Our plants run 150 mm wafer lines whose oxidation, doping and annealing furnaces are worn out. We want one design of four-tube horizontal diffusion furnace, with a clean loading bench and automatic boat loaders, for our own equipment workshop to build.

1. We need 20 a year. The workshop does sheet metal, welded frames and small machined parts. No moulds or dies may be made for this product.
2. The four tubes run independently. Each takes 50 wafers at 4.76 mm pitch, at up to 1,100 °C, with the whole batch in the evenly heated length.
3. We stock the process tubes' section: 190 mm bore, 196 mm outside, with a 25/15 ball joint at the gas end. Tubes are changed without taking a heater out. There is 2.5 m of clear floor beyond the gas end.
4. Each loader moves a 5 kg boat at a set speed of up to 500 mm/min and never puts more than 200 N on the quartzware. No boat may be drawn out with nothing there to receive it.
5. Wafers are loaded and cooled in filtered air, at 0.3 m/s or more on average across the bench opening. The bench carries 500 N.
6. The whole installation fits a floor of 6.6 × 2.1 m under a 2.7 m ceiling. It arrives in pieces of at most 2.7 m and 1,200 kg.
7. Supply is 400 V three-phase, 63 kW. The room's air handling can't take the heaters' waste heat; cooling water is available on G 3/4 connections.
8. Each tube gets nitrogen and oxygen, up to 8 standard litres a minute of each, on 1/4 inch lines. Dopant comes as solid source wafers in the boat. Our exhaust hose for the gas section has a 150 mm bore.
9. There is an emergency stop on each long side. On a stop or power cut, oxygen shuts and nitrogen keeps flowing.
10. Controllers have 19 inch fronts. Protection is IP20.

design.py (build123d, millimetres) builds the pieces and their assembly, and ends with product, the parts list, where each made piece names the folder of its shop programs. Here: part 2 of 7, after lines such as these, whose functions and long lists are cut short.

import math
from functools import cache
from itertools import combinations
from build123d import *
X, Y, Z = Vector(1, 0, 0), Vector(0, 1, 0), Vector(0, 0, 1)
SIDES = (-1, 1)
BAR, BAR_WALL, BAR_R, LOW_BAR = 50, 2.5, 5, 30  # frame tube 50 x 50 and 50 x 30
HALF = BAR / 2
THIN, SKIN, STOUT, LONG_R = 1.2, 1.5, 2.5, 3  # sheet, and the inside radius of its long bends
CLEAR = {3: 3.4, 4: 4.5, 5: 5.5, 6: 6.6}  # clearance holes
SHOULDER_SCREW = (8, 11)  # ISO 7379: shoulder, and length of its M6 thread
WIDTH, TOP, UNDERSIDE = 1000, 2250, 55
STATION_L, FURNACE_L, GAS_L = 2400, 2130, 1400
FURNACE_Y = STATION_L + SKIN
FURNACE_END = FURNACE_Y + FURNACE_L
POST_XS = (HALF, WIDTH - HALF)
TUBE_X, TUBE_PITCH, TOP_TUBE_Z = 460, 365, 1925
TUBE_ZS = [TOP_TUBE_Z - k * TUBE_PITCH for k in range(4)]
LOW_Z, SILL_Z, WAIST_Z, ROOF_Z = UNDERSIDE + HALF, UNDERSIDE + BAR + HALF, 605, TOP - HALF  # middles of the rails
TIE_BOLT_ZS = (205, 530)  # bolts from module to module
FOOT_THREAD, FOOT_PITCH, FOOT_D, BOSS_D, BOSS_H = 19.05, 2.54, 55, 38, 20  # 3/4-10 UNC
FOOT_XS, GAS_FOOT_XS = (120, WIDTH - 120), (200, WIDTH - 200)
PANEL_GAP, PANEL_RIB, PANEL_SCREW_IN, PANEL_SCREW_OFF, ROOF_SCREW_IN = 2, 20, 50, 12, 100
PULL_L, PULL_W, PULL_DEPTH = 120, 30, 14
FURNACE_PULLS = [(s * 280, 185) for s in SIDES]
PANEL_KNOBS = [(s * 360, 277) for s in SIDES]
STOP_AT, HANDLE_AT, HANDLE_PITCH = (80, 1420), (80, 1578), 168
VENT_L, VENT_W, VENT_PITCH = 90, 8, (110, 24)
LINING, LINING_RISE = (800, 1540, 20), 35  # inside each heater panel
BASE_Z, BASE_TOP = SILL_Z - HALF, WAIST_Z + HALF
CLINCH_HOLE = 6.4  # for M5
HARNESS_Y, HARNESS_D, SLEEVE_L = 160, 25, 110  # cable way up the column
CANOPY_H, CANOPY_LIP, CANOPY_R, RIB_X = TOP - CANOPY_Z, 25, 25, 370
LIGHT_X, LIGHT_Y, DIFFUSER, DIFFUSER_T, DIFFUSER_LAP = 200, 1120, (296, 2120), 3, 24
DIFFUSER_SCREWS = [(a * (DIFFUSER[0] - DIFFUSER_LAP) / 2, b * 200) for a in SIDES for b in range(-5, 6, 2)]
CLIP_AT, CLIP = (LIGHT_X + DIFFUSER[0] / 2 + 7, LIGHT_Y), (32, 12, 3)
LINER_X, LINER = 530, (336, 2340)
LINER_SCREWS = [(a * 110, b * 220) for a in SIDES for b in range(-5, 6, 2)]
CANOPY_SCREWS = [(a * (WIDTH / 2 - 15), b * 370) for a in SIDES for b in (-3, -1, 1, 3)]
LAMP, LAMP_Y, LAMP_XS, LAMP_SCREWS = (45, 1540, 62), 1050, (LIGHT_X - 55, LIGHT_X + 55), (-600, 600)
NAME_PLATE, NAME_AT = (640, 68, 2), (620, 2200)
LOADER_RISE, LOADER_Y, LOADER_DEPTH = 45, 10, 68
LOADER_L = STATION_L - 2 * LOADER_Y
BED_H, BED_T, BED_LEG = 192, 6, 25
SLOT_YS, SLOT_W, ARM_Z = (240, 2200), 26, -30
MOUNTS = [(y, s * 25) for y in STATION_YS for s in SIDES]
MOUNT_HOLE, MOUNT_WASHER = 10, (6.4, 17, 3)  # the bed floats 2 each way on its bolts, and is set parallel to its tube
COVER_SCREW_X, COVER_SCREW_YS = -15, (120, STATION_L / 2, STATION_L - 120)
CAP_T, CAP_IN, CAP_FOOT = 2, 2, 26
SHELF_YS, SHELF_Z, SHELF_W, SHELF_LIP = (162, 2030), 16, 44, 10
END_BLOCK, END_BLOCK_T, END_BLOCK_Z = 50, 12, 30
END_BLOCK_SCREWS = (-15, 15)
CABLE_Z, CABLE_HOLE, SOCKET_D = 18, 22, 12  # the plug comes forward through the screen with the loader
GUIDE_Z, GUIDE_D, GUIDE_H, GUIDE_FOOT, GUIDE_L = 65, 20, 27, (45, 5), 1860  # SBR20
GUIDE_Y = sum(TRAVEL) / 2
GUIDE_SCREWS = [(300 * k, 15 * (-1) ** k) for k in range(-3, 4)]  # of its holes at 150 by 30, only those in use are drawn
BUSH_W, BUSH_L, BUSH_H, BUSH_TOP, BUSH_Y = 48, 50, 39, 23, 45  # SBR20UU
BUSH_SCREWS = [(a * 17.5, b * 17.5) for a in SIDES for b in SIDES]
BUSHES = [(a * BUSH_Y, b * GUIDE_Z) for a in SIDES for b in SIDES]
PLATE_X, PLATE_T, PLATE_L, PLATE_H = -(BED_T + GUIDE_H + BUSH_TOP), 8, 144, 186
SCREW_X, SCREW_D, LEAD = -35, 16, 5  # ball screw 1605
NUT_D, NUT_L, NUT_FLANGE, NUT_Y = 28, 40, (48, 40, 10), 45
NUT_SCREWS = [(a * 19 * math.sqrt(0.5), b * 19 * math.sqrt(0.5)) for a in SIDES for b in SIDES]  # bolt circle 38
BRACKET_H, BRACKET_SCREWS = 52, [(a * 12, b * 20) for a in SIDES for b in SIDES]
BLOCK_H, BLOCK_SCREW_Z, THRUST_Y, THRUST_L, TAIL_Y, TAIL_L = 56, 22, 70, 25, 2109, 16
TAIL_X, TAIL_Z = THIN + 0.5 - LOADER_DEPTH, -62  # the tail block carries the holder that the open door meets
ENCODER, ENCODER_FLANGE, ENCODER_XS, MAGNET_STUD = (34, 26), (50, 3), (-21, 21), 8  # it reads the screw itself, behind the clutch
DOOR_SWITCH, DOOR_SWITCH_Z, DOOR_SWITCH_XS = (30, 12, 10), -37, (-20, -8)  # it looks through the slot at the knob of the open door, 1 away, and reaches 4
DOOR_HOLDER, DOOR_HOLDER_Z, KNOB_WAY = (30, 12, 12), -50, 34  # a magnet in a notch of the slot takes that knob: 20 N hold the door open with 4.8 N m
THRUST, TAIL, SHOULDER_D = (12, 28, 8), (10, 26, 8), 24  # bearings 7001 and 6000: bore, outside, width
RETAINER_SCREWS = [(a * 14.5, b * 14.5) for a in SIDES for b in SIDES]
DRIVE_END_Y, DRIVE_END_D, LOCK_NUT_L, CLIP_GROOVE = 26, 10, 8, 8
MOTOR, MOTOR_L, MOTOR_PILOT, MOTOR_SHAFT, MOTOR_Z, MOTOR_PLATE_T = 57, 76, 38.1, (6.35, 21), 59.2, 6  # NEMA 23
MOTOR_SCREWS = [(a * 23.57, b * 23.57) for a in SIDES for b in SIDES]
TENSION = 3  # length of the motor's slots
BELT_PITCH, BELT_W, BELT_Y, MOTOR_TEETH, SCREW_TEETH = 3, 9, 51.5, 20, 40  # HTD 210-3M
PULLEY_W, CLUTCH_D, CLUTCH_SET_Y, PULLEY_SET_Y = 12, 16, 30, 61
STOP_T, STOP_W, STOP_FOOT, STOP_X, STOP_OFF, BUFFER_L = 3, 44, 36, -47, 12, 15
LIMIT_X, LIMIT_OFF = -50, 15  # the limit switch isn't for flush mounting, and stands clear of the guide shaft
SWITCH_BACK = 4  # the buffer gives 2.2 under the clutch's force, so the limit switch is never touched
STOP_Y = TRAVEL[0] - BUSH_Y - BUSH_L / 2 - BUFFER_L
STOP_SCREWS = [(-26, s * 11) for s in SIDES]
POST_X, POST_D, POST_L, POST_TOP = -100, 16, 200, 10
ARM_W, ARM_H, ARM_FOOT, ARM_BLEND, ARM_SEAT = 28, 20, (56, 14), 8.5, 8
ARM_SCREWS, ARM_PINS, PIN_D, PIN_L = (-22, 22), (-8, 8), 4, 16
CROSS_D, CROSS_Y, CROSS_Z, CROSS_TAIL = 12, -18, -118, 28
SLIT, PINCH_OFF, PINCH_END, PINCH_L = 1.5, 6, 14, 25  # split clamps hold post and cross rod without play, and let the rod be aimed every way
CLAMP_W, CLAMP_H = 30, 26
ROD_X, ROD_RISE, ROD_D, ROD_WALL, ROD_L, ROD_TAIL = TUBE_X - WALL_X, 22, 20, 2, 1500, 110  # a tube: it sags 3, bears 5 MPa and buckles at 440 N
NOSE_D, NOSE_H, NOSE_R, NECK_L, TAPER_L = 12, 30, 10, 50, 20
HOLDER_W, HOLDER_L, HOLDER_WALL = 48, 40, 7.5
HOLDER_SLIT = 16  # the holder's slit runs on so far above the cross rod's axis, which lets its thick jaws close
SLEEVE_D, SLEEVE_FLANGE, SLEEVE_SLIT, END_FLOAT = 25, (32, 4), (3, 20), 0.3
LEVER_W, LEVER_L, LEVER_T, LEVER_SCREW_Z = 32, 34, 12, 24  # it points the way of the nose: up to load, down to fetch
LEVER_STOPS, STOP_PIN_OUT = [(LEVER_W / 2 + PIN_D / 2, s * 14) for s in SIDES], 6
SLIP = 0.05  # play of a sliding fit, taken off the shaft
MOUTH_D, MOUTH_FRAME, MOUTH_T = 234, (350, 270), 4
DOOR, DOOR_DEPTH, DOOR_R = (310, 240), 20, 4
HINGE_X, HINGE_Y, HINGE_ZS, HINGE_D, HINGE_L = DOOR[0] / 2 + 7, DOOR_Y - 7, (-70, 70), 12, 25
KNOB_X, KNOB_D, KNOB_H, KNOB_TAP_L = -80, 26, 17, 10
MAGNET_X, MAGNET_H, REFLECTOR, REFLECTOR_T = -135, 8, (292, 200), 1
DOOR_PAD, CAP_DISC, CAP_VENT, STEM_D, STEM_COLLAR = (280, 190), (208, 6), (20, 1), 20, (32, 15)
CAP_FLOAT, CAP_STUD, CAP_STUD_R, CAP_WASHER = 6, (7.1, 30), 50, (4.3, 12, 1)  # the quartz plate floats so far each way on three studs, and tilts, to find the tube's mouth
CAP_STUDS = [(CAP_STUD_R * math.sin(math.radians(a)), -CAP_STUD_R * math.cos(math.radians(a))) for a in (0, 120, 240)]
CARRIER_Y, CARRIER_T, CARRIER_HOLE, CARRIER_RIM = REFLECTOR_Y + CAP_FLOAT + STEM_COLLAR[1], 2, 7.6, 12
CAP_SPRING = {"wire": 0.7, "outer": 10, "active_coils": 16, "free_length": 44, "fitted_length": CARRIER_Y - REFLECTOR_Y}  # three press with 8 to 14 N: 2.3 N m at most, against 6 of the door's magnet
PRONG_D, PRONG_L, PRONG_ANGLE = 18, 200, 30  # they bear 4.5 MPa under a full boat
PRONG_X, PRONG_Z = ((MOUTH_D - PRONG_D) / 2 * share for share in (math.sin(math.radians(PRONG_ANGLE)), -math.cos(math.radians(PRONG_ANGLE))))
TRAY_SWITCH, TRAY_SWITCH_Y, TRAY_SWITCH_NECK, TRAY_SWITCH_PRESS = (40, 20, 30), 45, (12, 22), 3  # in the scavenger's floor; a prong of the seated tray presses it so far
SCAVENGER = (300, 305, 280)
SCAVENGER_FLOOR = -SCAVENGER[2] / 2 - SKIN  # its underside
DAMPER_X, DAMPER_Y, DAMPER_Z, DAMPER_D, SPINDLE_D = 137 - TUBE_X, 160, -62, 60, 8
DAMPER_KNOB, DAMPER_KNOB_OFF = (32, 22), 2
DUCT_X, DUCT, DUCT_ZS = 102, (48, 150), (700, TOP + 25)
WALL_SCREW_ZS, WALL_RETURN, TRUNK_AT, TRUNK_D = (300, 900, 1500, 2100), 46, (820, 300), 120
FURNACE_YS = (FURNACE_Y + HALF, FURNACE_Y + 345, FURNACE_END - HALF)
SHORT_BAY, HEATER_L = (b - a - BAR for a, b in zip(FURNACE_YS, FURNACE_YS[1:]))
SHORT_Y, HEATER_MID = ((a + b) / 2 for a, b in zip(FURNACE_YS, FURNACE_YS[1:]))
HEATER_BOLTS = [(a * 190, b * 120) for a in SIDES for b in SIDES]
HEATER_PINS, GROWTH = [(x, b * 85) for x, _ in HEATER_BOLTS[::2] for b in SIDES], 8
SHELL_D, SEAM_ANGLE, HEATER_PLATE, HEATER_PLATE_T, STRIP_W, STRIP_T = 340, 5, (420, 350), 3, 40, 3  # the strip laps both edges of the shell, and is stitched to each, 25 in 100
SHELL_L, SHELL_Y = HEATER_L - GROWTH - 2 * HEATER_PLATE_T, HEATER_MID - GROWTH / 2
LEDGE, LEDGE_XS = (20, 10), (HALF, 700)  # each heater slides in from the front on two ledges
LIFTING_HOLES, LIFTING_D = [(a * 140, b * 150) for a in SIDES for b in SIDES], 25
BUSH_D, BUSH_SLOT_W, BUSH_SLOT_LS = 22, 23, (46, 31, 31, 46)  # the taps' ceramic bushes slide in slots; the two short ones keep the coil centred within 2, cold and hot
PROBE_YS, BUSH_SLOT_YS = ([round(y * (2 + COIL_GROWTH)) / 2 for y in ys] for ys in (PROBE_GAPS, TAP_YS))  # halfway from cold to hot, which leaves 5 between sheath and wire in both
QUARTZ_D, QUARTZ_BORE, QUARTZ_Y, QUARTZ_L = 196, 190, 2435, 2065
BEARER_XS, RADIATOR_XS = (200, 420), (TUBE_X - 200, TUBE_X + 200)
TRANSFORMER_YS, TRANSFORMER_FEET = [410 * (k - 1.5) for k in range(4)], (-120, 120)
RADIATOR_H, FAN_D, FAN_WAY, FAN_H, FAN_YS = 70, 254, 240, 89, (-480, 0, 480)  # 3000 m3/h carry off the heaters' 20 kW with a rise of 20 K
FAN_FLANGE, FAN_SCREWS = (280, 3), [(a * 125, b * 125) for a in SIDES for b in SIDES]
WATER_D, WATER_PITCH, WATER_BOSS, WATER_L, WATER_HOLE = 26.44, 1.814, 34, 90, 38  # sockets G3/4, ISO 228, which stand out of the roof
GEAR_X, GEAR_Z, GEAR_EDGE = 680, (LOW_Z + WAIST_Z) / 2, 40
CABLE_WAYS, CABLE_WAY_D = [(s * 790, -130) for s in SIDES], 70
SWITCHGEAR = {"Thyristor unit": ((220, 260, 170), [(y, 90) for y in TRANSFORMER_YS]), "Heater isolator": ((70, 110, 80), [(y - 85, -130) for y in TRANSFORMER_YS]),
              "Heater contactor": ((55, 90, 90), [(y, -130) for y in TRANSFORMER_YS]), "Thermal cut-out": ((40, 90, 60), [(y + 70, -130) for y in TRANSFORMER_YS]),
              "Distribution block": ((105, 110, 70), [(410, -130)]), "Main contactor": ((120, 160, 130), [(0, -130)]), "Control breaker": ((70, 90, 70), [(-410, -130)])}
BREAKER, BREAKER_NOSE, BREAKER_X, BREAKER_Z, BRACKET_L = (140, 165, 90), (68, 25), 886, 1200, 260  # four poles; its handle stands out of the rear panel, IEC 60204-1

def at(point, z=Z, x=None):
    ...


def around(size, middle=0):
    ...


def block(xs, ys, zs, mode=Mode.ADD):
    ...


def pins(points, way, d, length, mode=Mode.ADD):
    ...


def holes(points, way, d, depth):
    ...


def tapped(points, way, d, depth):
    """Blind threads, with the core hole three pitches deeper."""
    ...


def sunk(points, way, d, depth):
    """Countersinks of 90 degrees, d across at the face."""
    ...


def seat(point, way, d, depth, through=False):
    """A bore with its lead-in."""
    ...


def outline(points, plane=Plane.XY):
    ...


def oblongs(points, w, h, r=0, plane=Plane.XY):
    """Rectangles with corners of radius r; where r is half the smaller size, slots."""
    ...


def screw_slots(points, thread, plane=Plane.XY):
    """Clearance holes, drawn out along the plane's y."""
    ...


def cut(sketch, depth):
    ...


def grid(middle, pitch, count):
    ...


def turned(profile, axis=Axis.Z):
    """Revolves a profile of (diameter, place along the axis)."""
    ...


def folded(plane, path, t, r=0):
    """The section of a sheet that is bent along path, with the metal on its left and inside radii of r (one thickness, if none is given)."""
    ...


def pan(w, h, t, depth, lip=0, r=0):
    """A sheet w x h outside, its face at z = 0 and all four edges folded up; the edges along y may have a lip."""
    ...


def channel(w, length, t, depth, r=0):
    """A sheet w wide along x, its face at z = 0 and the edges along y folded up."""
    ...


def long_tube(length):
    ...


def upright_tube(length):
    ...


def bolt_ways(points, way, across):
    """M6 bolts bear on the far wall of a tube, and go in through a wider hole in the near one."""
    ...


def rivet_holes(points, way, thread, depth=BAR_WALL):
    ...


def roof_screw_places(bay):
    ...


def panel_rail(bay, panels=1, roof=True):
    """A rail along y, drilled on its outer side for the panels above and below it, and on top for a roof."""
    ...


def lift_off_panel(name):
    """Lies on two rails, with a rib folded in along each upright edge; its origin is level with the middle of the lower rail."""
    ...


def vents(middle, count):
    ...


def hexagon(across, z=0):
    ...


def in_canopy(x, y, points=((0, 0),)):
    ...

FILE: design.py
@cache
def make_canopy_roof():
    with BuildPart() as p:
        block(around(WIDTH - 4), around(STATION_L - 2), (0, THIN))
        fillet(p.edges().filter_by(Axis.Z).sort_by_distance((-WIDTH, -STATION_L, 0))[0], CANOPY_R - 1)
        holes(CANOPY_SCREWS, Z, CLEAR[4], THIN)
        cut(screw_slots(in_canopy(0, LAMP_Y, [(x, y) for x in LAMP_XS for y in LAMP_SCREWS]), 4), THIN)
    return p.part


@cache
def make_lamp():
    with BuildPart() as p:
        w, l, h = LAMP
        block(around(w), around(l), (-30, 0))
        for s in SIDES:
            block(around(30), around(16, s * (l / 2 - 8)), (-h, -30))
        pins([(0, -l / 2 + 16, -h + 15)], Y, 26, l - 32)
        holes([(0, y) for y in LAMP_SCREWS], -Z, 4, 12)
    return p.part


@cache
def make_diffuser():
    with BuildPart() as p:
        extrude(oblongs([(0, 0)], *DIFFUSER, 4), DIFFUSER_T)
        holes(DIFFUSER_SCREWS, Z, 6, DIFFUSER_T)
    return p.part


@cache
def make_diffuser_clip():
    with BuildPart() as p:
        l, w, t = CLIP
        extrude(oblongs([((w - l) / 2, 0)], l, w, w, Plane.XY.offset(-DIFFUSER_T)), -t)
        pins([(0, 0)], -Z, w, DIFFUSER_T)
        holes([(0, 0)], -Z, CLEAR[4], DIFFUSER_T + t)
    return p.part


@cache
def make_ceiling_liner():
    with BuildPart() as p:
        extrude(oblongs([(0, 0)], *LINER, 3), THIN)
        holes(LINER_SCREWS, Z, CLEAR[4], THIN)
    return p.part


@cache
def make_name_plate():
    with BuildPart() as p:
        extrude(oblongs([(0, 0)], *NAME_PLATE[:2], 3), NAME_PLATE[2])
    return p.part


# ==== Loader: housing
BED_SECTION = [(0, BED_H / 2), (-BED_LEG, BED_H / 2), (-BED_LEG, BED_H / 2 - BED_T), (-BED_T, BED_H / 2 - BED_T)]
BED_SECTION += [(x, -z) for x, z in BED_SECTION[::-1]]
BLOCK_SCREWS = [(y, s * BLOCK_SCREW_Z) for y in (THRUST_Y + THRUST_L / 2, TAIL_Y + TAIL[2] / 2) for s in SIDES]
RAIL_SCREWS = [(GUIDE_Y + y, s * GUIDE_Z + z) for s in SIDES for y, z in GUIDE_SCREWS]
STOP_FEET = [(GUIDE_Y + s * (GUIDE_Y - STOP_Y - y), GUIDE_Z + z) for s in SIDES for y, z in STOP_SCREWS]


@cache
def make_loader_bed():
    with BuildPart() as p:
        extrude(outline(BED_SECTION, Plane.XZ.offset(-LOADER_Y)), LOADER_L, dir=Y)
        holes([(-BED_T, y, z) for y, z in MOUNTS], X, MOUNT_HOLE, BED_T)
        holes([(-BED_T, y, z) for y, z in RAIL_SCREWS + BLOCK_SCREWS + STOP_FEET], X, 5, BED_T)
        holes([(-BED_T, HARNESS_Y, CABLE_Z)], X, SOCKET_D, BED_T)  # M12 x 1
        holes([(COVER_SCREW_X, y, BED_H / 2) for y in COVER_SCREW_YS], -Z, 4, BED_H)
    return p.part


@cache
def make_loader_cover():
    with BuildPart() as p:
        z = BED_H / 2 + THIN
        extrude(folded(Plane.XZ.offset(-LOADER_Y), [(-1, z), (-LOADER_DEPTH, z), (-LOADER_DEPTH, -z), (-1, -z)], THIN, LONG_R), LOADER_L, dir=Y)
        cut(oblongs([(sum(SLOT_YS) / 2, ARM_Z)], SLOT_YS[1] - SLOT_YS[0], SLOT_W, 3, Plane.YZ.offset(-LOADER_DEPTH)), THIN)
        cut(oblongs([(STATION_L + HINGE_Y - HINGE_X + KNOB_X, -LOADER_RISE)], KNOB_WAY, KNOB_WAY, 3, Plane.YZ.offset(-LOADER_DEPTH)), THIN)  # for the knob of the open door
        holes([(COVER_SCREW_X, COVER_SCREW_YS[1], z)], -Z, CLEAR[4], 2 * z)  # the middle screws place the cover
        cut(screw_slots([(COVER_SCREW_X, y) for y in COVER_SCREW_YS[::2]], 4), z)
        holes([(-LOADER_DEPTH, SHELF_YS[0] - END_BLOCK_T / 2, END_BLOCK_Z + dz) for dz in END_BLOCK_SCREWS], X, CLEAR[4], THIN)
    return p.part


@cache
def make_end_cap():
    with BuildPart() as p:
        reach = LOADER_DEPTH - THIN - BED_T - 1
        extrude(folded(Plane.XY, [(0, CAP_FOOT), (0, 0), (-reach, 0)][::-1], CAP_T), BED_H / 2 - BED_T - 1, both=True)
        block((-reach, BED_T - BED_LEG - 1), (0, CAP_T), around(BED_H - 2))
        holes([(0, y - LOADER_Y - CAP_IN, z) for y, z in MOUNTS[:2]], -X, MOUNT_HOLE, CAP_T)
    return p.part


@cache
def make_rod_shelf():
    with BuildPart() as p:
        extrude(folded(Plane.XZ, [(-SHELF_W, SHELF_LIP), (-SHELF_W, 0), (0, 0), (0, 2 * SHELF_LIP)], THIN, LONG_R), SHELF_YS[1] - SHELF_YS[0], dir=Y)
    return p.part


@cache
def make_shelf_end():
    with BuildPart() as p:
        block((-END_BLOCK, 0), around(END_BLOCK_T), around(END_BLOCK))
        fillet(p.edges().filter_by(Axis.Y), 2)
        tapped([(0, 0, z) for z in END_BLOCK_SCREWS], -X, 4, 12)
    return p.part


# ==== Loader: guides and carriage
def guide_section(play):
    """Shaft and support of the guide, with the shaft's middle at the origin."""
    with BuildSketch(Plane.XZ) as sketch:
        Circle(GUIDE_D / 2 + play)
        Polygon((6, -4 - play), (GUIDE_H, -9.5 - play), (GUIDE_H, 9.5 + play), (6, 4 + play), align=None)
    return sketch.sketch


@cache
def make_guide_rail():
    with BuildPart() as p:
        extrude(guide_section(0), GUIDE_L / 2, both=True)
        block((GUIDE_H - GUIDE_FOOT[1], GUIDE_H), around(GUIDE_L), around(GUIDE_FOOT[0]))
        holes([(GUIDE_H, y, z) for y, z in GUIDE_SCREWS], -X, CLEAR[5], GUIDE_FOOT[1])
        # The middle screw places the rail; the supplier slots the other holes in its aluminium foot
        cut(screw_slots([(z, y) for y, z in GUIDE_SCREWS if y], 5, Plane.ZY.offset(-GUIDE_H)), GUIDE_FOOT[1])
    return p.part


@cache
def make_ball_bushing():
    with BuildPart() as p:
        block((-BUSH_TOP, BUSH_H - BUSH_TOP), around(BUSH_L), around(BUSH_W))
        holes([(0, -BUSH_L / 2, 0)], Y, GUIDE_D + 0.04, BUSH_L)
        cut(outline([(0, -4), (GUIDE_H, -14), (GUIDE_H, 14), (0, 4)], Plane.XZ), BUSH_L)
        holes([(-BUSH_TOP, y, z) for y, z in BUSH_SCREWS], X, 6, 11)
    return p.part


BUSH_HOLES = [(y + a, z + b) for y, z in BUSHES for a, b in BUSH_SCREWS]
BRACKET_HOLES = [(NUT_Y + y, z) for y, z in BRACKET_SCREWS]


@cache
def make_carriage_plate():
    with BuildPart() as p:
        extrude(oblongs([(0, 0)], PLATE_L, PLATE_H, 4, Plane.YZ), PLATE_T)
        for d, points in ((6, BUSH_HOLES), (5, BRACKET_HOLES)):
            holes([(0, y, z) for y, z in points], X, CLEAR[d], PLATE_T)
            sunk([(0, y, z) for y, z in points], X, 2.24 * d, (2.24 * d - CLEAR[d]) / 2)  # ISO 10642
        holes([(0, y, ARM_Z) for y in ARM_SCREWS], X, 5, PLATE_T)
        holes([(0, y, ARM_Z) for y in ARM_PINS], X, PIN_D, PLATE_T)
    return p.part


@cache
def make_nut_bracket():
    with BuildPart() as p:
        reach = SCREW_X - PLATE_X
        block(around(2 * reach), around(NUT_L), around(BRACKET_H))
        fillet(p.edges().filter_by(Axis.Y), 1)
        seat((0, -NUT_L / 2, 0), Y, NUT_D, NUT_L)
        tapped([(x, -NUT_L / 2, z) for x, z in NUT_SCREWS], Y, 5, 12)
        tapped([(-reach, y, z) for y, z in BRACKET_SCREWS], X, 5, 10)
    return p.part


@cache
def make_ball_nut():
    with BuildPart() as p:
        d, flats, t = NUT_FLANGE
        turned([(SCREW_D + 0.1, -t), (d, -t), (d, 0), (NUT_D - 0.03, 0), (NUT_D - 0.03, NUT_L), (SCREW_D + 0.1, NUT_L)], Axis.Y)
        block(around(flats), around(3 * NUT_L), around(2 * d), Mode.INTERSECT)
        holes([(x, 0, z) for x, z in NUT_SCREWS], -Y, CLEAR[5], t)
    return p.part


TAIL_END = TAIL_Y + (TAIL[2] + TAIL_L) / 2  # of the screw and of its block


@cache
def make_ball_screw():
    with BuildPart() as p:
        nut, shoulder, clip = THRUST_Y - LOCK_NUT_L, THRUST_Y + 2 * THRUST[2], TAIL_Y + TAIL[2]
        steps = [(DRIVE_END_D, DRIVE_END_Y, nut), (THRUST[0], nut, shoulder), (SCREW_D, shoulder, TAIL_Y), (TAIL[0], TAIL_Y, clip), (CLIP_GROOVE, clip, clip + 1.05), (TAIL[0], clip + 1.05, TAIL_END)]
        turned([(0, DRIVE_END_Y), *((d, y) for d, *ends in steps for y in ends), (0, TAIL_END)], Axis.Y)
        block((-DRIVE_END_D, 0.5 - DRIVE_END_D / 2), (DRIVE_END_Y, CLUTCH_SET_Y + 5), around(DRIVE_END_D), Mode.SUBTRACT)  # flat for the set screw
        holes([(0, TAIL_END, 0)], -Y, 4, MAGNET_STUD + 2)
    return p.part


def bearing_housing(ys, front=PLATE_X, low=-BLOCK_H / 2):
    block((front - SCREW_X, -BED_T - SCREW_X), ys, (low, BLOCK_H / 2))
    screws = [(front - SCREW_X, sum(ys) / 2, s * BLOCK_SCREW_Z) for s in SIDES]
    holes(screws, X, CLEAR[5], -front - BED_T)
    if front < PLATE_X:
        holes(screws, X, 9.5, PLATE_X - front)


@cache
def make_thrust_block():
    with BuildPart() as p:
        bearing_housing((0, THRUST_L))
        fillet(p.edges().filter_by(Axis.Y).filter_by(lambda e: e.length == THRUST_L), 1)
        seat((0, 0, 0), Y, THRUST[1], 2 * THRUST[2])
        holes([(0, 0, 0)], Y, SHOULDER_D, THRUST_L)
        tapped([(x, 0, z) for x, z in RETAINER_SCREWS], Y, 4, 10)
    return p.part


@cache
def make_tail_block():
    with BuildPart() as p:
        bearing_housing(around(TAIL_L), TAIL_X, TAIL_Z)
        fillet(p.edges().filter_by(Axis.Y).filter_by(lambda e: e.length == TAIL_L), 1)
        seat((0, -TAIL_L / 2, 0), Y, TAIL[1], TAIL_L)
        tapped([(x, TAIL_L / 2, z) for xs, z in ((ENCODER_XS, 0), (DOOR_SWITCH_XS, DOOR_SWITCH_Z), (DOOR_SWITCH_XS, DOOR_HOLDER_Z)) for x in xs], -Y, 3, 10)
    return p.part


@cache
def make_encoder():
    with BuildPart() as p:
        (d, length), (w, t) = ENCODER, ENCODER_FLANGE
        extrude(oblongs([(0, 0)], w, d, d), t)
        pins([(0, 0)], Z, d, length)
        holes([(0, 0)], Z, 20, 7)
        holes([(x, 0) for x in ENCODER_XS], Z, CLEAR[3], t)
    return p.part


@cache
def make_encoder_magnet():
    with BuildPart() as p:
        pins([(0, 0)], -Z, 4, MAGNET_STUD)
        extrude(hexagon(10), 5)
    return p.part


DOOR_HOLDER_X = -LOADER_DEPTH - SCREW_X  # its face
DOOR_SWITCH_X = DOOR_HOLDER_X + 1


@cache
def make_door_holder():
    with BuildPart() as p:
        l, w, h = DOOR_HOLDER
        block((DOOR_HOLDER_X, DOOR_HOLDER_X + l), (0, w), around(h))
        block((DOOR_HOLDER_X, DOOR_HOLDER_X + 0.5), around(w / 3, w / 2), around(h), Mode.SUBTRACT)  # the magnet lies back between its two pole plates
        holes([(x, 0, 0) for x in DOOR_SWITCH_XS], Y, CLEAR[3], w)
    return p.part


@cache
def make_door_switch():
    with BuildPart() as p:
        l, w, h = DOOR_SWITCH
        block((DOOR_SWITCH_X, DOOR_SWITCH_X + l), (0, w), around(h))
        holes([(x, 0, 0) for x in DOOR_SWITCH_XS], Y, CLEAR[3], w)
    return p.part


@cache
def make_ring(bore, outside, width):
    with BuildPart() as p:
        turned([(bore, 0), (outside, 0), (outside, width), (bore, width)])
    return p.part


@cache
def make_lock_nut():
    with BuildPart() as p:
        turned([(THRUST[0], 0), (16, 0), (16, 1), (21, 1), (21, LOCK_NUT_L), (THRUST[0], LOCK_NUT_L)])
        with PolarLocations(10.5, 4):
            Box(4, 3, 2 * LOCK_NUT_L, mode=Mode.SUBTRACT)
    return p.part


@cache
def make_e_clip():
    with BuildPart() as p:
        turned([(CLIP_GROOVE, 0), (16, 0), (16, 1), (CLIP_GROOVE, 1)])
        block((0, 8), around(6.6), (0, 1), Mode.SUBTRACT)
    return p.part


# ==== Loader: drive
@cache
def make_motor_plate():
    """Carries the motor in slots, and holds the outer rings of the thrust bearings."""
    with BuildPart() as p:
        low, high = -BLOCK_H / 2, BED_H / 2 - BED_T - 1
        extrude(oblongs([(0, (low + high) / 2)], MOTOR, high - low, 3, Plane.XZ), MOTOR_PLATE_T)
        holes([(0, 0, 0)], -Y, SHOULDER_D, MOTOR_PLATE_T)
        holes([(x, 0, z) for x, z in RETAINER_SCREWS], -Y, CLEAR[4], MOTOR_PLATE_T)
        cut(oblongs([(0, MOTOR_Z)], MOTOR_PILOT + 0.2, MOTOR_PILOT + 0.2 + TENSION, MOTOR_PILOT, Plane.XZ), MOTOR_PLATE_T)
        cut(oblongs([(x, MOTOR_Z + z) for x, z in MOTOR_SCREWS], CLEAR[4], CLEAR[4] + TENSION, CLEAR[4], Plane.XZ), MOTOR_PLATE_T)
    return p.part


@cache
def make_motor_stator():
    with BuildPart() as p:
        extrude(oblongs([(0, 0)], MOTOR, MOTOR, 4), -MOTOR_L)
        for x, y in MOTOR_SCREWS:
            block(around(12, x), around(12, y), (-MOTOR_L, -8), Mode.SUBTRACT)
        pins([(0, 0)], Z, MOTOR_PILOT, 1.6)
        block(around(16), (-MOTOR / 2, 8 - MOTOR / 2), (-MOTOR_L - 6, -MOTOR_L))  # keyed plug
        holes([(0, 0, 1.6)], -Z, MOTOR_SHAFT[0] + 0.05, MOTOR_L - 2)
        holes([(0, 0, -14)], -Z, 36.4, MOTOR_L - 28)
        holes(MOTOR_SCREWS, -Z, 4, 8)
    return p.part


@cache
def make_motor_rotor():
    with BuildPart() as p:
        d, length = MOTOR_SHAFT
        pins([(0, 0, length)], -Z, d, length + MOTOR_L - 5)
        pins([(0, 0, -14.05)], -Z, 36, MOTOR_L - 28.1)
        block((-d, 0.5 - d / 2), around(d), (5, length), Mode.SUBTRACT)  # flat for the set screw
    return p.part


def pulley_radius(teeth):
    return teeth * BELT_PITCH / (2 * math.pi) - 0.38


def toothed_rim(teeth):
    with BuildSketch(Plane.XZ) as sketch:
        Circle(pulley_radius(teeth))
        with PolarLocations(pulley_radius(teeth) - 0.3, teeth):
            Circle(0.95, mode=Mode.SUBTRACT)
    return sketch.sketch


def flanged_pulley(teeth):
    extrude(toothed_rim(teeth), PULLEY_W / 2 - 1, both=True)
    pins([(0, -PULLEY_W / 2, 0), (0, PULLEY_W / 2 - 1, 0)], Y, 2 * pulley_radius(teeth) + 5, 1)


@cache
def make_motor_pulley():
    with BuildPart() as p:
        flanged_pulley(MOTOR_TEETH)
        pins([(0, PULLEY_W / 2, 0)], Y, 16, 7)
        holes([(0, -PULLEY_W / 2, 0)], Y, MOTOR_SHAFT[0], 2 * PULLEY_W)
        holes([(0, PULLEY_SET_Y - BELT_Y, 0)], -X, 4, 8)
    return p.part


@cache
def make_screw_pulley():
    with BuildPart() as p:
        flanged_pulley(SCREW_TEETH)
        holes([(0, -PULLEY_W / 2, 0)], Y, CLUTCH_D + SLIP, PULLEY_W)
    return p.part


@cache
def make_clutch_hub():
    """Its flange carries one friction lining."""
    with BuildPart() as p:
        face, end, back = PULLEY_W / 2, DRIVE_END_Y - BELT_Y, THRUST_Y - LOCK_NUT_L - BELT_Y
        turned([(DRIVE_END_D, end), (CLUTCH_D, end), (CLUTCH_D, face), (30, face), (30, back - 1), (12, back - 1), (12, back), (DRIVE_END_D, back)], Axis.Y)
        holes([(0, CLUTCH_SET_Y - BELT_Y, 0)], -X, 4, CLUTCH_D)
    return p.part


@cache
def make_clutch_nut():
    """Adjusting nut with its disc spring and the second lining."""
    with BuildPart() as p:
        turned([(CLUTCH_D, 0), (30, 0), (30, 2.5), (22, 4), (CLUTCH_D, 4)])
        extrude(hexagon(22, 4), 6)
        holes([(0, 0)], Z, CLUTCH_D, 10)
    return p.part


def belt_outline(more):
    big, small = pulley_radius(SCREW_TEETH) + more, pulley_radius(MOTOR_TEETH) + more
    lean = math.asin((big - small) / MOTOR_Z)
    out, up = math.cos(lean), math.sin(lean)
    with BuildSketch(Plane.XZ) as sketch:
        with BuildLine():
            low = ThreePointArc((-big * out, big * up), (0, -big), (big * out, big * up))
            high = ThreePointArc((small * out, MOTOR_Z + small * up), (0, MOTOR_Z + small), (-small * out, MOTOR_Z + small * up))
            Line(low @ 1, high @ 0)
            Line(high @ 1, low @ 0)
        make_face()
    return sketch.sketch


@cache
def make_belt():
    with BuildPart() as p:
        extrude(belt_outline(1.3), BELT_W / 2, both=True)
        cut(belt_outline(0.02), BELT_W)
    return p.part


@cache
def make_stop_bracket():
    with BuildPart() as p:
        extrude(folded(Plane.XY, [(0, -STOP_FOOT), (0, 0), (STOP_X + BED_T - 11, 0)], STOP_T), STOP_W / 2, both=True)
        holes([(0, y, z) for y, z in STOP_SCREWS], -X, CLEAR[5], STOP_T)
        holes([(STOP_X + BED_T, 0, -STOP_OFF)], -Y, 5, STOP_T)
        holes([(LIMIT_X + BED_T, 0, LIMIT_OFF)], -Y, 8, STOP_T)  # M8 x 1
    return p.part


@cache
def make_buffer():
    with BuildPart() as p:
        turned([(0, -8), (5, -8), (5, 0), (14, 0), (14, BUFFER_L - 2), (11, BUFFER_L), (0, BUFFER_L)])
    return p.part


@cache
def make_limit_switch():
    with BuildPart() as p:
        turned([(0, -24), (6, -24), (6, -18), (8, -18), (8, BUFFER_L - SWITCH_BACK), (0, BUFFER_L - SWITCH_BACK)])
    return p.part


@cache
def make_loader_socket():
    """One keyed plug behind the bed takes the motor, the encoder and the three switches."""
    with BuildPart() as p:
        turned([(0, -BED_T - 10), (SOCKET_D, -BED_T - 10), (SOCKET_D, 0), (0, 0)])
        extrude(hexagon(15), 4)
    return p.part


# ==== Loader: arm and rod holder
ARM_X = PLATE_X - PLATE_T
ARM_L = ARM_X - POST_X + POST_D / 2 + PINCH_END


def pinch(middle, bore, out, way, width, slit, thread=6, off=PINCH_OFF, behind=0):
    """A slit that runs out of a bore, from so far behind its middle, and the screw across it, which goes that way through so much width."""
    head = Vector(middle) + out * (bore / 2 + off) - way * width / 2
    holes([head], way, thread, width)
    holes([head], way, CLEAR[thread], width / 2)
    if slit:
        with Locations(at(Vector(middle) - out * behind, way, out)):
            Box(3 * bore + behind, 8 * bore, SLIT, align=(Align.MIN, Align.CENTER, Align.CENTER), mode=Mode.SUBTRACT)

@cache
def make_arm(slit=True):
    with BuildPart() as p:
        w, t = ARM_FOOT
        block((-ARM_L, 0), around(ARM_W), around(ARM_H))
        block((-t, 0), around(w), around(ARM_H))
        fillet([e for e in p.edges().filter_by(Axis.Z) if e.center().X == -t and abs(e.center().Y) < w / 2], ARM_BLEND)
        fillet(p.edges().filter_by(Axis.Z).group_by(Axis.X)[0], 3)
        seat((POST_X - ARM_X, 0, ARM_H / 2), -Z, POST_D, ARM_H)
        holes([(0, y, 0) for y in ARM_SCREWS], -X, CLEAR[5], ARM_SEAT)
        holes([(-ARM_SEAT, y, 0) for y in ARM_SCREWS], -X, 10, t + ARM_BLEND)
        holes([(0, y, 0) for y in ARM_PINS], -X, PIN_D + 0.1, PIN_L - PLATE_T + 1)
        pinch((POST_X - ARM_X, 0, 0), POST_D, -X, Y, ARM_W, slit)
    return p.part


def ground_rod(d, length):
    return [(0, -length), (d - 2, -length), (d - SLIP, 1 - length), (d - SLIP, -1), (d - 2, 0), (0, 0)]


CROSS_L = POST_X + CROSS_TAIL - ROD_X + HOLDER_W / 2
POST, CROSS_ROD = ground_rod(POST_D, POST_L), ground_rod(CROSS_D, CROSS_L)


@cache
def make_post():
    with BuildPart() as p:
        turned(POST)
    return p.part


@cache
def make_cross_rod():
    with BuildPart() as p:
        turned(CROSS_ROD)
    return p.part


@cache
def make_cross_clamp(slit=True):
    with BuildPart() as p:
        block(around(CLAMP_W), (CROSS_Y - CROSS_D / 2 - PINCH_END, POST_D / 2 + PINCH_END), around(CLAMP_H))
        fillet(p.edges().filter_by(Axis.Z), 1.5)
        seat((0, 0, CLAMP_H / 2), -Z, POST_D, CLAMP_H)
        seat((-CLAMP_W / 2, CROSS_Y, 0), X, CROSS_D, CLAMP_W)
        pinch((0, 0, 0), POST_D, Y, X, CLAMP_W, slit)
        pinch((0, CROSS_Y, 0), CROSS_D, -Y, -Z, CLAMP_H, slit)
    return p.part


@cache
def make_rod_holder(slit=True):
    """Its origin lies on the cross rod."""
    with BuildPart() as p:
        block(around(HOLDER_W), around(HOLDER_L), (-CROSS_D / 2 - PINCH_END, ROD_RISE + SLEEVE_D / 2 + HOLDER_WALL))
        fillet(p.edges().filter_by(Axis.Y), 3)
        seat((0, HOLDER_L / 2, ROD_RISE), -Y, SLEEVE_D, HOLDER_L)
        seat((HOLDER_W / 2, 0, 0), -X, CROSS_D, HOLDER_W)
        holes([(-HOLDER_W / 2, 0, ROD_RISE)], X, 6, HOLDER_W / 2)
        holes([(x, -HOLDER_L / 2, ROD_RISE + z) for x, z in LEVER_STOPS], Y, PIN_D, PIN_L - STOP_PIN_OUT)
        pinch((0, 0, 0), CROSS_D, -Z, -Y, HOLDER_L, slit, behind=HOLDER_SLIT)
    return p.part


SLEEVE_END = -HOLDER_L - END_FLOAT - LEVER_T
ROD_SLEEVE = [(ROD_D, SLEEVE_END), (SLEEVE_D - SLIP - 1, SLEEVE_END), (SLEEVE_D - SLIP, SLEEVE_END + 0.5), (SLEEVE_D - SLIP, 0), (SLEEVE_FLANGE[0], 0), SLEEVE_FLANGE, (ROD_D, SLEEVE_FLANGE[1])]


@cache
def make_rod_sleeve(slit=True):
    """Beds the quartz softly, and turns with it in the holder; the lever shuts its slit end on the rod."""
    with BuildPart() as p:
        turned(ROD_SLEEVE)
        if slit:
            w, length = SLEEVE_SLIT
            extrude(oblongs([(0, SLEEVE_END)], w, 2 * length, w, Plane.XZ), SLEEVE_D, mode=Mode.SUBTRACT)
    return p.part


@cache
def make_rod_lever(slit=True):
    with BuildPart() as p:
        block(around(LEVER_W), around(LEVER_T), (0, LEVER_L))
        fillet(p.edges().filter_by(Axis.Y).group_by(Axis.Z)[-1], 3)
        pins([(0, -LEVER_T / 2, 0)], Y, LEVER_W, LEVER_T)
        seat((0, LEVER_T / 2, 0), -Y, SLEEVE_D, LEVER_T)
        pinch((0, 0, 0), SLEEVE_D, Z, X, LEVER_W, slit, 5, LEVER_SCREW_Z - SLEEVE_D / 2)
    return p.part


ROD_SCREW_L = 16


@cache
def make_thumb_screw(length):
    with BuildPart() as p:
        turned([(0, -length), (6, -length), (6, 0), (12, 0), (12, 9), (23, 10), (24, 10.5), (24, 14.5), (23, 15), (0, 15)])
        extrude(hexagon(5, 15), -4, mode=Mode.SUBTRACT)
    return p.part


@cache
def make_push_rod():
    """Nose up, it pushes on the sled's baffle and comes away free. Nose down, it rides up the sled's ramp, drops behind the bar and pulls."""
    with BuildPart() as p:
        neck, d = ROD_L - NECK_L, ROD_D - 0.1
        bore, taper, bend = d - 2 * ROD_WALL, neck - TAPER_L, ROD_L - NOSE_D / 2
        turned([(bore, 0), (d, 0), (d, taper), (NOSE_D, neck), (0, neck), (0, taper + TAPER_L / 2), (bore, taper)], Axis.Y)
        with BuildLine(Plane.YZ) as path:
            FilletPolyline((neck, 0), (bend, 0), (bend, NOSE_H), radius=NOSE_R)
        with BuildSketch(Plane.XZ.offset(-neck)):
            Circle(NOSE_D / 2)
        sweep(path=path.line)
    return p.part


# ==== Furnace: frame and panels
POST_H = TOP - UNDERSIDE


def tie_bolt_holes():
    bolt_ways([(0, HALF, z - UNDERSIDE) for z in TIE_BOLT_ZS], -Y, BAR)


def lug_places(size):
    return [s * (size[1] / 2 + 8) for s in SIDES]


@cache
def make_wall_post():
    with BuildPart() as p:
        upright_tube(POST_H)
        tie_bolt_holes()
        rivet_holes([(-HALF, 0, z - UNDERSIDE) for z in WALL_SCREW_ZS], X, 5, BAR)
    return p.part


@cache
def make_furnace_post():
    with BuildPart() as p:
        upright_tube(POST_H)
    return p.part


@cache
def make_joint_post():
    with BuildPart() as p:
        upright_tube(POST_H)
        rivet_holes([(0, HALF, z - UNDERSIDE) for z in TIE_BOLT_ZS], -Y, 6)
    return p.part


@cache
def make_short_rail():
    with BuildPart() as p:
        panel_rail(SHORT_BAY)
    return p.part


@cache
def make_furnace_rail():
    with BuildPart() as p:
        panel_rail(HEATER_L, 2)
    return p.part


@cache
def make_heater_upright():
    with BuildPart() as p:
        upright_tube(TOP - BAR - BASE_TOP)
        rivet_holes([(0, HALF, z + dz - BASE_TOP) for z in TUBE_ZS for _, dz in HEATER_BOLTS[:2] + HEATER_PINS[:2]], -Y, 6)
        rivet_holes([(0, -HALF, z - BASE_TOP) for z in TUBE_ZS], Y, 6)  # for the tube straps
    return p.part


@cache
def make_heater_ledge():
    with BuildPart() as p:
        block(around(LEDGE_XS[1] - LEDGE_XS[0]), *map(around, LEDGE))
    return p.part


@cache
def make_bearer():
    with BuildPart() as p:
        long_tube(HEATER_L)
        rivet_holes([(0, y + dy, HALF) for y in TRANSFORMER_YS for dy in TRANSFORMER_FEET], -Z, 6)
    return p.part


def floor_sheet(length, xs, ys):
    """Lies under the rails, and shuts fingers out; it reaches to the middle of each, and is cut away round the feet."""
    block(around(WIDTH - BAR), around(length - BAR), (-THIN, 0))
    holes([(x - WIDTH / 2, y) for x in xs for y in ys], -Z, BOSS_D + 12, THIN)


@cache
def make_furnace_floor():
    with BuildPart() as p:
        floor_sheet(FURNACE_L, FOOT_XS, [y - FURNACE_MID for y in FURNACE_YS[1:]])
        cut(oblongs(grid(((BEARER_XS[1] + GEAR_X - WIDTH) / 2, HEATER_MID - FURNACE_MID), (20, 410), (7, 4)), VENT_W, 300), THIN)  # air for the transformers
    return p.part


def gear_screws(name):
    size, places = SWITCHGEAR[name]
    return [(a, b + lug) for a, b in places for lug in lug_places(size)]


@cache
def make_gear_plate():
    with BuildPart() as p:
        h = (WAIST_Z - LOW_Z + BAR) / 2 - BAR_R
        extrude(folded(Plane.YZ, [(h, -GEAR_EDGE), (h, 0), (-h, 0), (-h, -GEAR_EDGE)], STOUT, LONG_R), HEATER_L / 2, both=True)
        rivet_holes([s for name in SWITCHGEAR for s in gear_screws(name)], -Z, 5, STOUT)
        holes(CABLE_WAYS, -Z, CABLE_WAY_D, STOUT)
    return p.part


@cache
def make_breaker_bracket():
    with BuildPart() as p:
        channel(SHORT_BAY, BRACKET_L, STOUT, WIDTH - HALF - BREAKER_X, LONG_R)
        rivet_holes([(0, y) for y in lug_places(BREAKER)], Z, 5, STOUT)
    return p.part


def stop_panel(name):
    lift_off_panel(name)
    holes([STOP_AT], Z, 22.5, THIN)  # IEC 60947-5-1
    holes([(HANDLE_AT[0], HANDLE_AT[1] + s * HANDLE_PITCH / 2) for s in SIDES], Z, CLEAR[5], THIN)


@cache
def make_scavenger_panel():
    with BuildPart() as p:
        stop_panel("Scavenger panel")
    return p.part


@cache
def make_isolator_panel():
    with BuildPart() as p:
        stop_panel("Isolator panel")
        holes([(0, BREAKER_Z - LOW_Z)], Z, BREAKER_NOSE[0] + 4, THIN)
    return p.part


@cache
def make_heater_panel():
    with BuildPart() as p:
        lift_off_panel("Heater panel")
        cut(oblongs(FURNACE_PULLS, PULL_W, PULL_L, 3), THIN)
    return p.part


@cache
def make_panel_lining():
    with BuildPart() as p:
        w, h, t = LINING
        block(around(w), (LINING_RISE, LINING_RISE + h), (0, t))
        extrude(oblongs(FURNACE_PULLS, PULL_W + 4, PULL_L + 4), PULL_DEPTH, mode=Mode.SUBTRACT)
    return p.part


@cache
def make_transformer_panel():
    with BuildPart() as p:
        lift_off_panel("Transformer panel")
        holes(PANEL_KNOBS, Z, CLEAR[5], THIN)
    return p.part


@cache
def make_switchgear_panel():
    with BuildPart() as p:
        lift_off_panel("Switchgear panel")
        vents((0, (WAIST_Z - LOW_Z) / 2), (6, 12))
    return p.part


FURNACE_MID = FURNACE_Y + FURNACE_L / 2
FURNACE_ROOF_SCREWS = [(x - WIDTH / 2, middle + y - FURNACE_MID) for x in POST_XS for middle, bay in ((SHORT_Y, SHORT_BAY), (HEATER_MID, HEATER_L)) for y in roof_screw_places(bay)]
WATER_PORTS = [(s * 60, 720) for s in SIDES]
MAINS_ENTRY, MAINS_D, GLAND_D = (880, SHORT_Y), 32, 50
FAN_LEADS_AT = (880, FURNACE_END - 120)
FAN_HOLES = [(x, fan + y) for fan in FAN_YS for x, y in FAN_SCREWS]


@cache
def make_furnace_roof():
    with BuildPart() as p:
        extrude(oblongs([(0, 0)], WIDTH - 4, FURNACE_L - 2, 3), THIN)
        holes(FURNACE_ROOF_SCREWS, Z, CLEAR[5], THIN)
        x, y = TUBE_X - WIDTH / 2, HEATER_MID - FURNACE_MID
        for d, points in ((FAN_WAY, [(0, fan) for fan in FAN_YS]), (CLINCH_HOLE, FAN_HOLES), (WATER_HOLE, WATER_PORTS)):
            holes([(x + a, y + b) for a, b in points], Z, d, THIN)
        for d, (a, b) in ((GLAND_D + 0.5, MAINS_ENTRY), (HARNESS_D, FAN_LEADS_AT)):
            holes([(a - WIDTH / 2, b - FURNACE_MID)], Z, d, THIN)
        cut(oblongs([(DUCT_X - DUCT[0] / 2 - WIDTH / 2, STATION_L + DAMPER_Y - FURNACE_MID)], DUCT[0] + 4, DUCT[1] + 4, 2), THIN)
    return p.part


@cache
def make_emergency_stop():
    with BuildPart() as p:
        turned([(0, -40), (20, -40), (20, -12), (22, -12), (22, 0), (32, 0), (32, 8), (22, 10), (22, 20), (58, 22), (60, 27), (54, 35), (30, 41), (0, 42)])
    return p.part


@cache
def make_gland():
    with BuildPart() as p:
        turned([(MAINS_D, -12), (GLAND_D, -12), (GLAND_D, 0), (GLAND_D + 6, 0), (GLAND_D + 6, 18), (GLAND_D - 2, 26), (MAINS_D, 26)])
        extrude(hexagon(GLAND_D + 8), 6)
        holes([(0, 0)], Z, MAINS_D, 6)
    return p.part


@cache
def make_cable_bush(hole, t):
    with BuildPart() as p:
        turned([(hole - 2.5, -1.5), (hole + 5, -1.5), (hole + 5, 0), (hole - 0.1, 0), (hole - 0.1, t), (hole + 1, t), (hole - 0.5, t + 6), (hole - 2.5, t + 6)])
    return p.part


@cache
def make_bow_handle():
    with BuildPart() as p:
        with BuildLine(Plane.YZ) as path:
            FilletPolyline((-HANDLE_PITCH / 2, 0), (-HANDLE_PITCH / 2, 32), (HANDLE_PITCH / 2, 32), (HANDLE_PITCH / 2, 0), radius=14)
        with BuildSketch(Plane((0, -HANDLE_PITCH / 2, 0))):
            Circle(5)
        sweep(path=path.line)
        holes([(0, s * HANDLE_PITCH / 2) for s in SIDES], Z, 5, 12)
    return p.part


# ==== Furnace: end wall, scavengers and doors
WALL_ZS = (UNDERSIDE + PANEL_GAP, TOP)
WALL_MID = sum(WALL_ZS) / 2


@cache
def make_end_wall():
    with BuildPart() as p:
        channel(WIDTH + 2 * SKIN, WALL_ZS[1] - WALL_ZS[0], SKIN, WALL_RETURN, LONG_R)
        for d, points in ((MOUTH_D, [(TUBE_X, z) for z in TUBE_ZS]), (SPINDLE_D + 1, [(TUBE_X + DAMPER_X, z + DAMPER_Z) for z in TUBE_ZS]),
                          (8, [(x, z) for x in POST_XS for z in TIE_BOLT_ZS]), (TRUNK_D, [TRUNK_AT])):
            holes([(WIDTH / 2 - x, z - WALL_MID) for x, z in points], Z, d, SKIN)
        holes([(-WIDTH, z - WALL_MID, SKIN + HALF) for z in WALL_SCREW_ZS], X, CLEAR[5], 2 * WIDTH)
    return p.part


@cache
def make_mouth_frame():
    with BuildPart() as p:
        extrude(oblongs([(0, 0)], *MOUTH_FRAME, 6), MOUTH_T)
        holes([(0, 0)], Z, MOUTH_D, MOUTH_T)
        holes([(MAGNET_X, 0)], Z, 4, MOUTH_T)
    return p.part


@cache
def make_scavenger_hood():
    with BuildPart() as p:
        x, end, z = SCAVENGER[0] / 2, SCAVENGER[1] - SKIN, SCAVENGER[2] / 2
        extrude(folded(Plane.XZ.offset(-SKIN), [(x, z), (-x, z), (-x, -z)], SKIN), end - SKIN, dir=Y)
        cut(outline([(end, -z), (end, 2 - z), (end - 2, -z)], Plane.YZ), x)  # room for the tray's bend
        holes([(-x, DAMPER_Y, DAMPER_Z)], X, DAMPER_D - 2 * SKIN, SKIN)
    return p.part


@cache
def make_scavenger_side():
    with BuildPart() as p:
        x, end, z = SCAVENGER[0] / 2, SCAVENGER[1] - SKIN, SCAVENGER[2] / 2
        extrude(outline([(SKIN, -z), (end - 2, -z), (end, 2 - z), (end, z - SKIN), (SKIN, z - SKIN)], Plane.YZ.offset(x)), SKIN, dir=-X)
    return p.part


@cache
def make_scavenger_tray():
    with BuildPart() as p:
        w, l, h = SCAVENGER
        extrude(folded(Plane.YZ, [(SKIN, SCAVENGER_FLOOR), (l, SCAVENGER_FLOOR), (l, h / 2)], SKIN), w / 2, both=True)
        holes([(0, l, 0)], -Y, QUARTZ_D + 6, SKIN)
        holes([(PRONG_X, TRAY_SWITCH_Y, SCAVENGER_FLOOR)], Z, TRAY_SWITCH_NECK[0] + 0.3, SKIN)
    return p.part


@cache
def make_tray_switch():  # its plunger is drawn as a part of it
    """Its body hangs in the cool air under the scavenger, and only its sealed plunger stands inside."""
    with BuildPart() as p:
        (l, w, h), (d, neck), tip = TRAY_SWITCH, TRAY_SWITCH_NECK, PRONG_Z - PRONG_D / 2 + TRAY_SWITCH_PRESS - SCAVENGER_FLOOR
        roller = 11
        extrude(oblongs([(0, 0)], l, w, 2), -h)
        pins([(0, 0)], Z, d, neck)
        pins([(0, 0)], Z, 8, tip - 3)
        pins([(-2, 0, tip - roller / 2)], X, roller, 4)
    return p.part


DUCT_L, DUCT_MID = DUCT_ZS[1] - DUCT_ZS[0], sum(DUCT_ZS) / 2


@cache
def make_exhaust_duct():
    with BuildPart() as p:
        depth = DUCT[0] - SKIN
        channel(DUCT[1], DUCT_L, SKIN, depth)
        cut(outline([(-DUCT_L / 2, depth), (2 - DUCT_L / 2, depth), (-DUCT_L / 2, depth - 2)], Plane.YZ), DUCT[1])  # room for the lid's bend
        holes([(0, z + DAMPER_Z - DUCT_MID) for z in TUBE_ZS], Z, DAMPER_D - 2 * SKIN, SKIN)
    return p.part


@cache
def make_duct_lid():
    with BuildPart() as p:
        extrude(folded(Plane.XZ, [(0, DUCT_L), (0, -SKIN), (DUCT[0], -SKIN)], SKIN), DUCT[1] / 2, both=True)
    return p.part


@cache
def make_damper_body():
    with BuildPart() as p:
        start, end = DUCT_X - TUBE_X - DAMPER_X, -SCAVENGER[0] / 2 - DAMPER_X
        pins([(start, 0, 0)], X, DAMPER_D, end - start)
        pins([(0, -50, 0)], Y, 20, 88)  # gland and end bearing
        holes([(start, 0, 0)], X, DAMPER_D - 2 * SKIN, end - start)
        holes([(0, -50, 0)], Y, SPINDLE_D + SLIP, 84)
    return p.part


@cache
def make_damper_blade():
    with BuildPart() as p:
        tip = -DAMPER_Y - DAMPER_KNOB_OFF - KNOB_BORE_L
        Cylinder(DAMPER_D / 2 - 2, SKIN)
        pins([(0, tip, 0)], Y, SPINDLE_D, 34 - tip)
        block((-SPINDLE_D, 0.5 - SPINDLE_D / 2), (tip, -DAMPER_Y - DAMPER_KNOB_OFF), around(SPINDLE_D), Mode.SUBTRACT)  # flat for the set screw
    return p.part


KNOB_BORE, KNOB_BORE_L, KNOB_SET_Z = SPINDLE_D + 0.1, 15, 6
DAMPER_KNOB_PROFILE = [(0, 0), (20, 0), (20, 12), (DAMPER_KNOB[0] - 2, 12), (DAMPER_KNOB[0], 13), (DAMPER_KNOB[0], DAMPER_KNOB[1] - 2), (DAMPER_KNOB[0] - 4, DAMPER_KNOB[1]), (0, DAMPER_KNOB[1])]


@cache
def make_damper_knob():
    with BuildPart() as p:
        turned(DAMPER_KNOB_PROFILE)
        holes([(0, 0)], Z, KNOB_BORE, KNOB_BORE_L)
        holes([(0, 0, KNOB_SET_Z)], -X, 4, 10)
    return p.part


@cache
def make_tube_door():
    with BuildPart() as p:
        pan(*DOOR, SKIN, DOOR_DEPTH, r=DOOR_R)
        holes([(-KNOB_X, 0)], Z, CLEAR[5], SKIN)
    return p.part


@cache
def make_reflector():
    with BuildPart() as p:
        channel(REFLECTOR[1], REFLECTOR[0], REFLECTOR_T, DOOR_DEPTH - SKIN - MAGNET_H)
        holes([(0, KNOB_X)], Z, 12, REFLECTOR_T)
        holes([(-z, x) for x, z in CAP_STUDS], Z, CAP_STUD[0], REFLECTOR_T)
    return p.part


PAD_T = DOOR_DEPTH - SKIN - MAGNET_H - REFLECTOR_T


@cache
def make_door_pad():
    with BuildPart() as p:
        block(*map(around, DOOR_PAD), (0, PAD_T))
        holes([(-KNOB_X, 0)], Z, 12, PAD_T)
    return p.part


@cache
def make_cap_carrier():
    with BuildPart() as p:
        with BuildSketch():
            RegularPolygon(CAP_STUD_R, 3, rotation=90)
            offset(amount=CARRIER_RIM)
        extrude(amount=CARRIER_T)
        holes([(0, 0)], Z, STEM_D + 1, CARRIER_T)
        holes([(x, -z) for x, z in CAP_STUDS], Z, CARRIER_HOLE, CARRIER_T)
    return p.part


@cache
def make_cap_spring():
    with BuildPart() as p:
        pins([(0, 0)], Z, CAP_SPRING["outer"], CAP_SPRING["fitted_length"])
        holes([(0, 0)], Z, CAP_SPRING["outer"] - 2 * CAP_SPRING["wire"], CAP_SPRING["fitted_length"])
    return p.part


@cache
def make_stem_collar():
    with BuildPart() as p:
        d, length = STEM_COLLAR
        turned([(STEM_D, 0), (d, 0), (d, length), (STEM_D, length)])
        holes([(0, 0, length / 2)], -Y, 6, d / 2)
    return p.part


KNOB = [(0, 0), (12, 0), (12, 4), (KNOB_D, 9), (KNOB_D, KNOB_H - 2), (KNOB_D - 4, KNOB_H), (0, KNOB_H)]


@cache
def make_knob():
    with BuildPart() as p:
        turned(KNOB)
        tapped([(0, 0)], Z, 5, KNOB_TAP_L)
    return p.part


@cache
def make_catch_magnet():
    with BuildPart() as p:
        turned([(0, -MOUTH_T), (4, -MOUTH_T), (4, 0), (12, 0), (12, MAGNET_H), (0, MAGNET_H)])
    return p.part


@cache
def make_hinge_foot():
    with BuildPart() as p:
        pins([(0, 0)], -Z, HINGE_D, HINGE_L)
        block(around(8), (0, -HINGE_Y - MOUTH_T), (-HINGE_L, 0))
        pins([(0, 0)], Z, 9, 1)  # washer
        pins([(0, 0)], Z, 6, 18)
    return p.part


@cache
def make_hinge_leaf():
    with BuildPart() as p:
        pins([(0, 0, 1)], Z, HINGE_D, HINGE_L)
        block((DOOR[0] / 2 - HINGE_X, -4), (0, -HINGE_Y - MOUTH_T - 3), (1, HINGE_L + 1))
        holes([(0, 0)], Z, 6 + SLIP, 20)
    return p.part


# ==== Heater, with its axis along z and its seam toward +x
@cache
def make_heater_shell():
    with BuildPart() as p:
        Cylinder(SHELL_D / 2, SHELL_L)
        Cylinder(SHELL_D / 2 - THIN, SHELL_L, mode=Mode.SUBTRACT)
        cut(outline([(0, 0), *((SHELL_D, s * SHELL_D * math.tan(math.radians(SEAM_ANGLE))) for s in SIDES)]), SHELL_L)
    return p.part


@cache
def make_heater_plate():
    with BuildPart() as p:
        extrude(oblongs([(0, 0)], *HEATER_PLATE, 20), HEATER_PLATE_T)
        holes([(0, 0)], Z, QUARTZ_D + 6, HEATER_PLATE_T)
        holes(HEATER_BOLTS, Z, 7, HEATER_PLATE_T)
        holes(HEATER_PINS, Z, SHOULDER_SCREW[0] + 1, HEATER_PLATE_T)
        holes(LIFTING_HOLES, Z, LIFTING_D, HEATER_PLATE_T)
    return p.part


@cache
def make_terminal_strip():
    with BuildPart() as p:
        block((0, STRIP_T), around(STRIP_W), around(SHELL_L))
        for z, length in zip(BUSH_SLOT_YS, BUSH_SLOT_LS):
            cut(oblongs([(0, z)], BUSH_SLOT_W, length, BUSH_SLOT_W, Plane.YZ), STRIP_T)
        holes([(0, 0, z) for z in PROBE_YS], X, 8, STRIP_T)  # M8 x 1
    return p.part
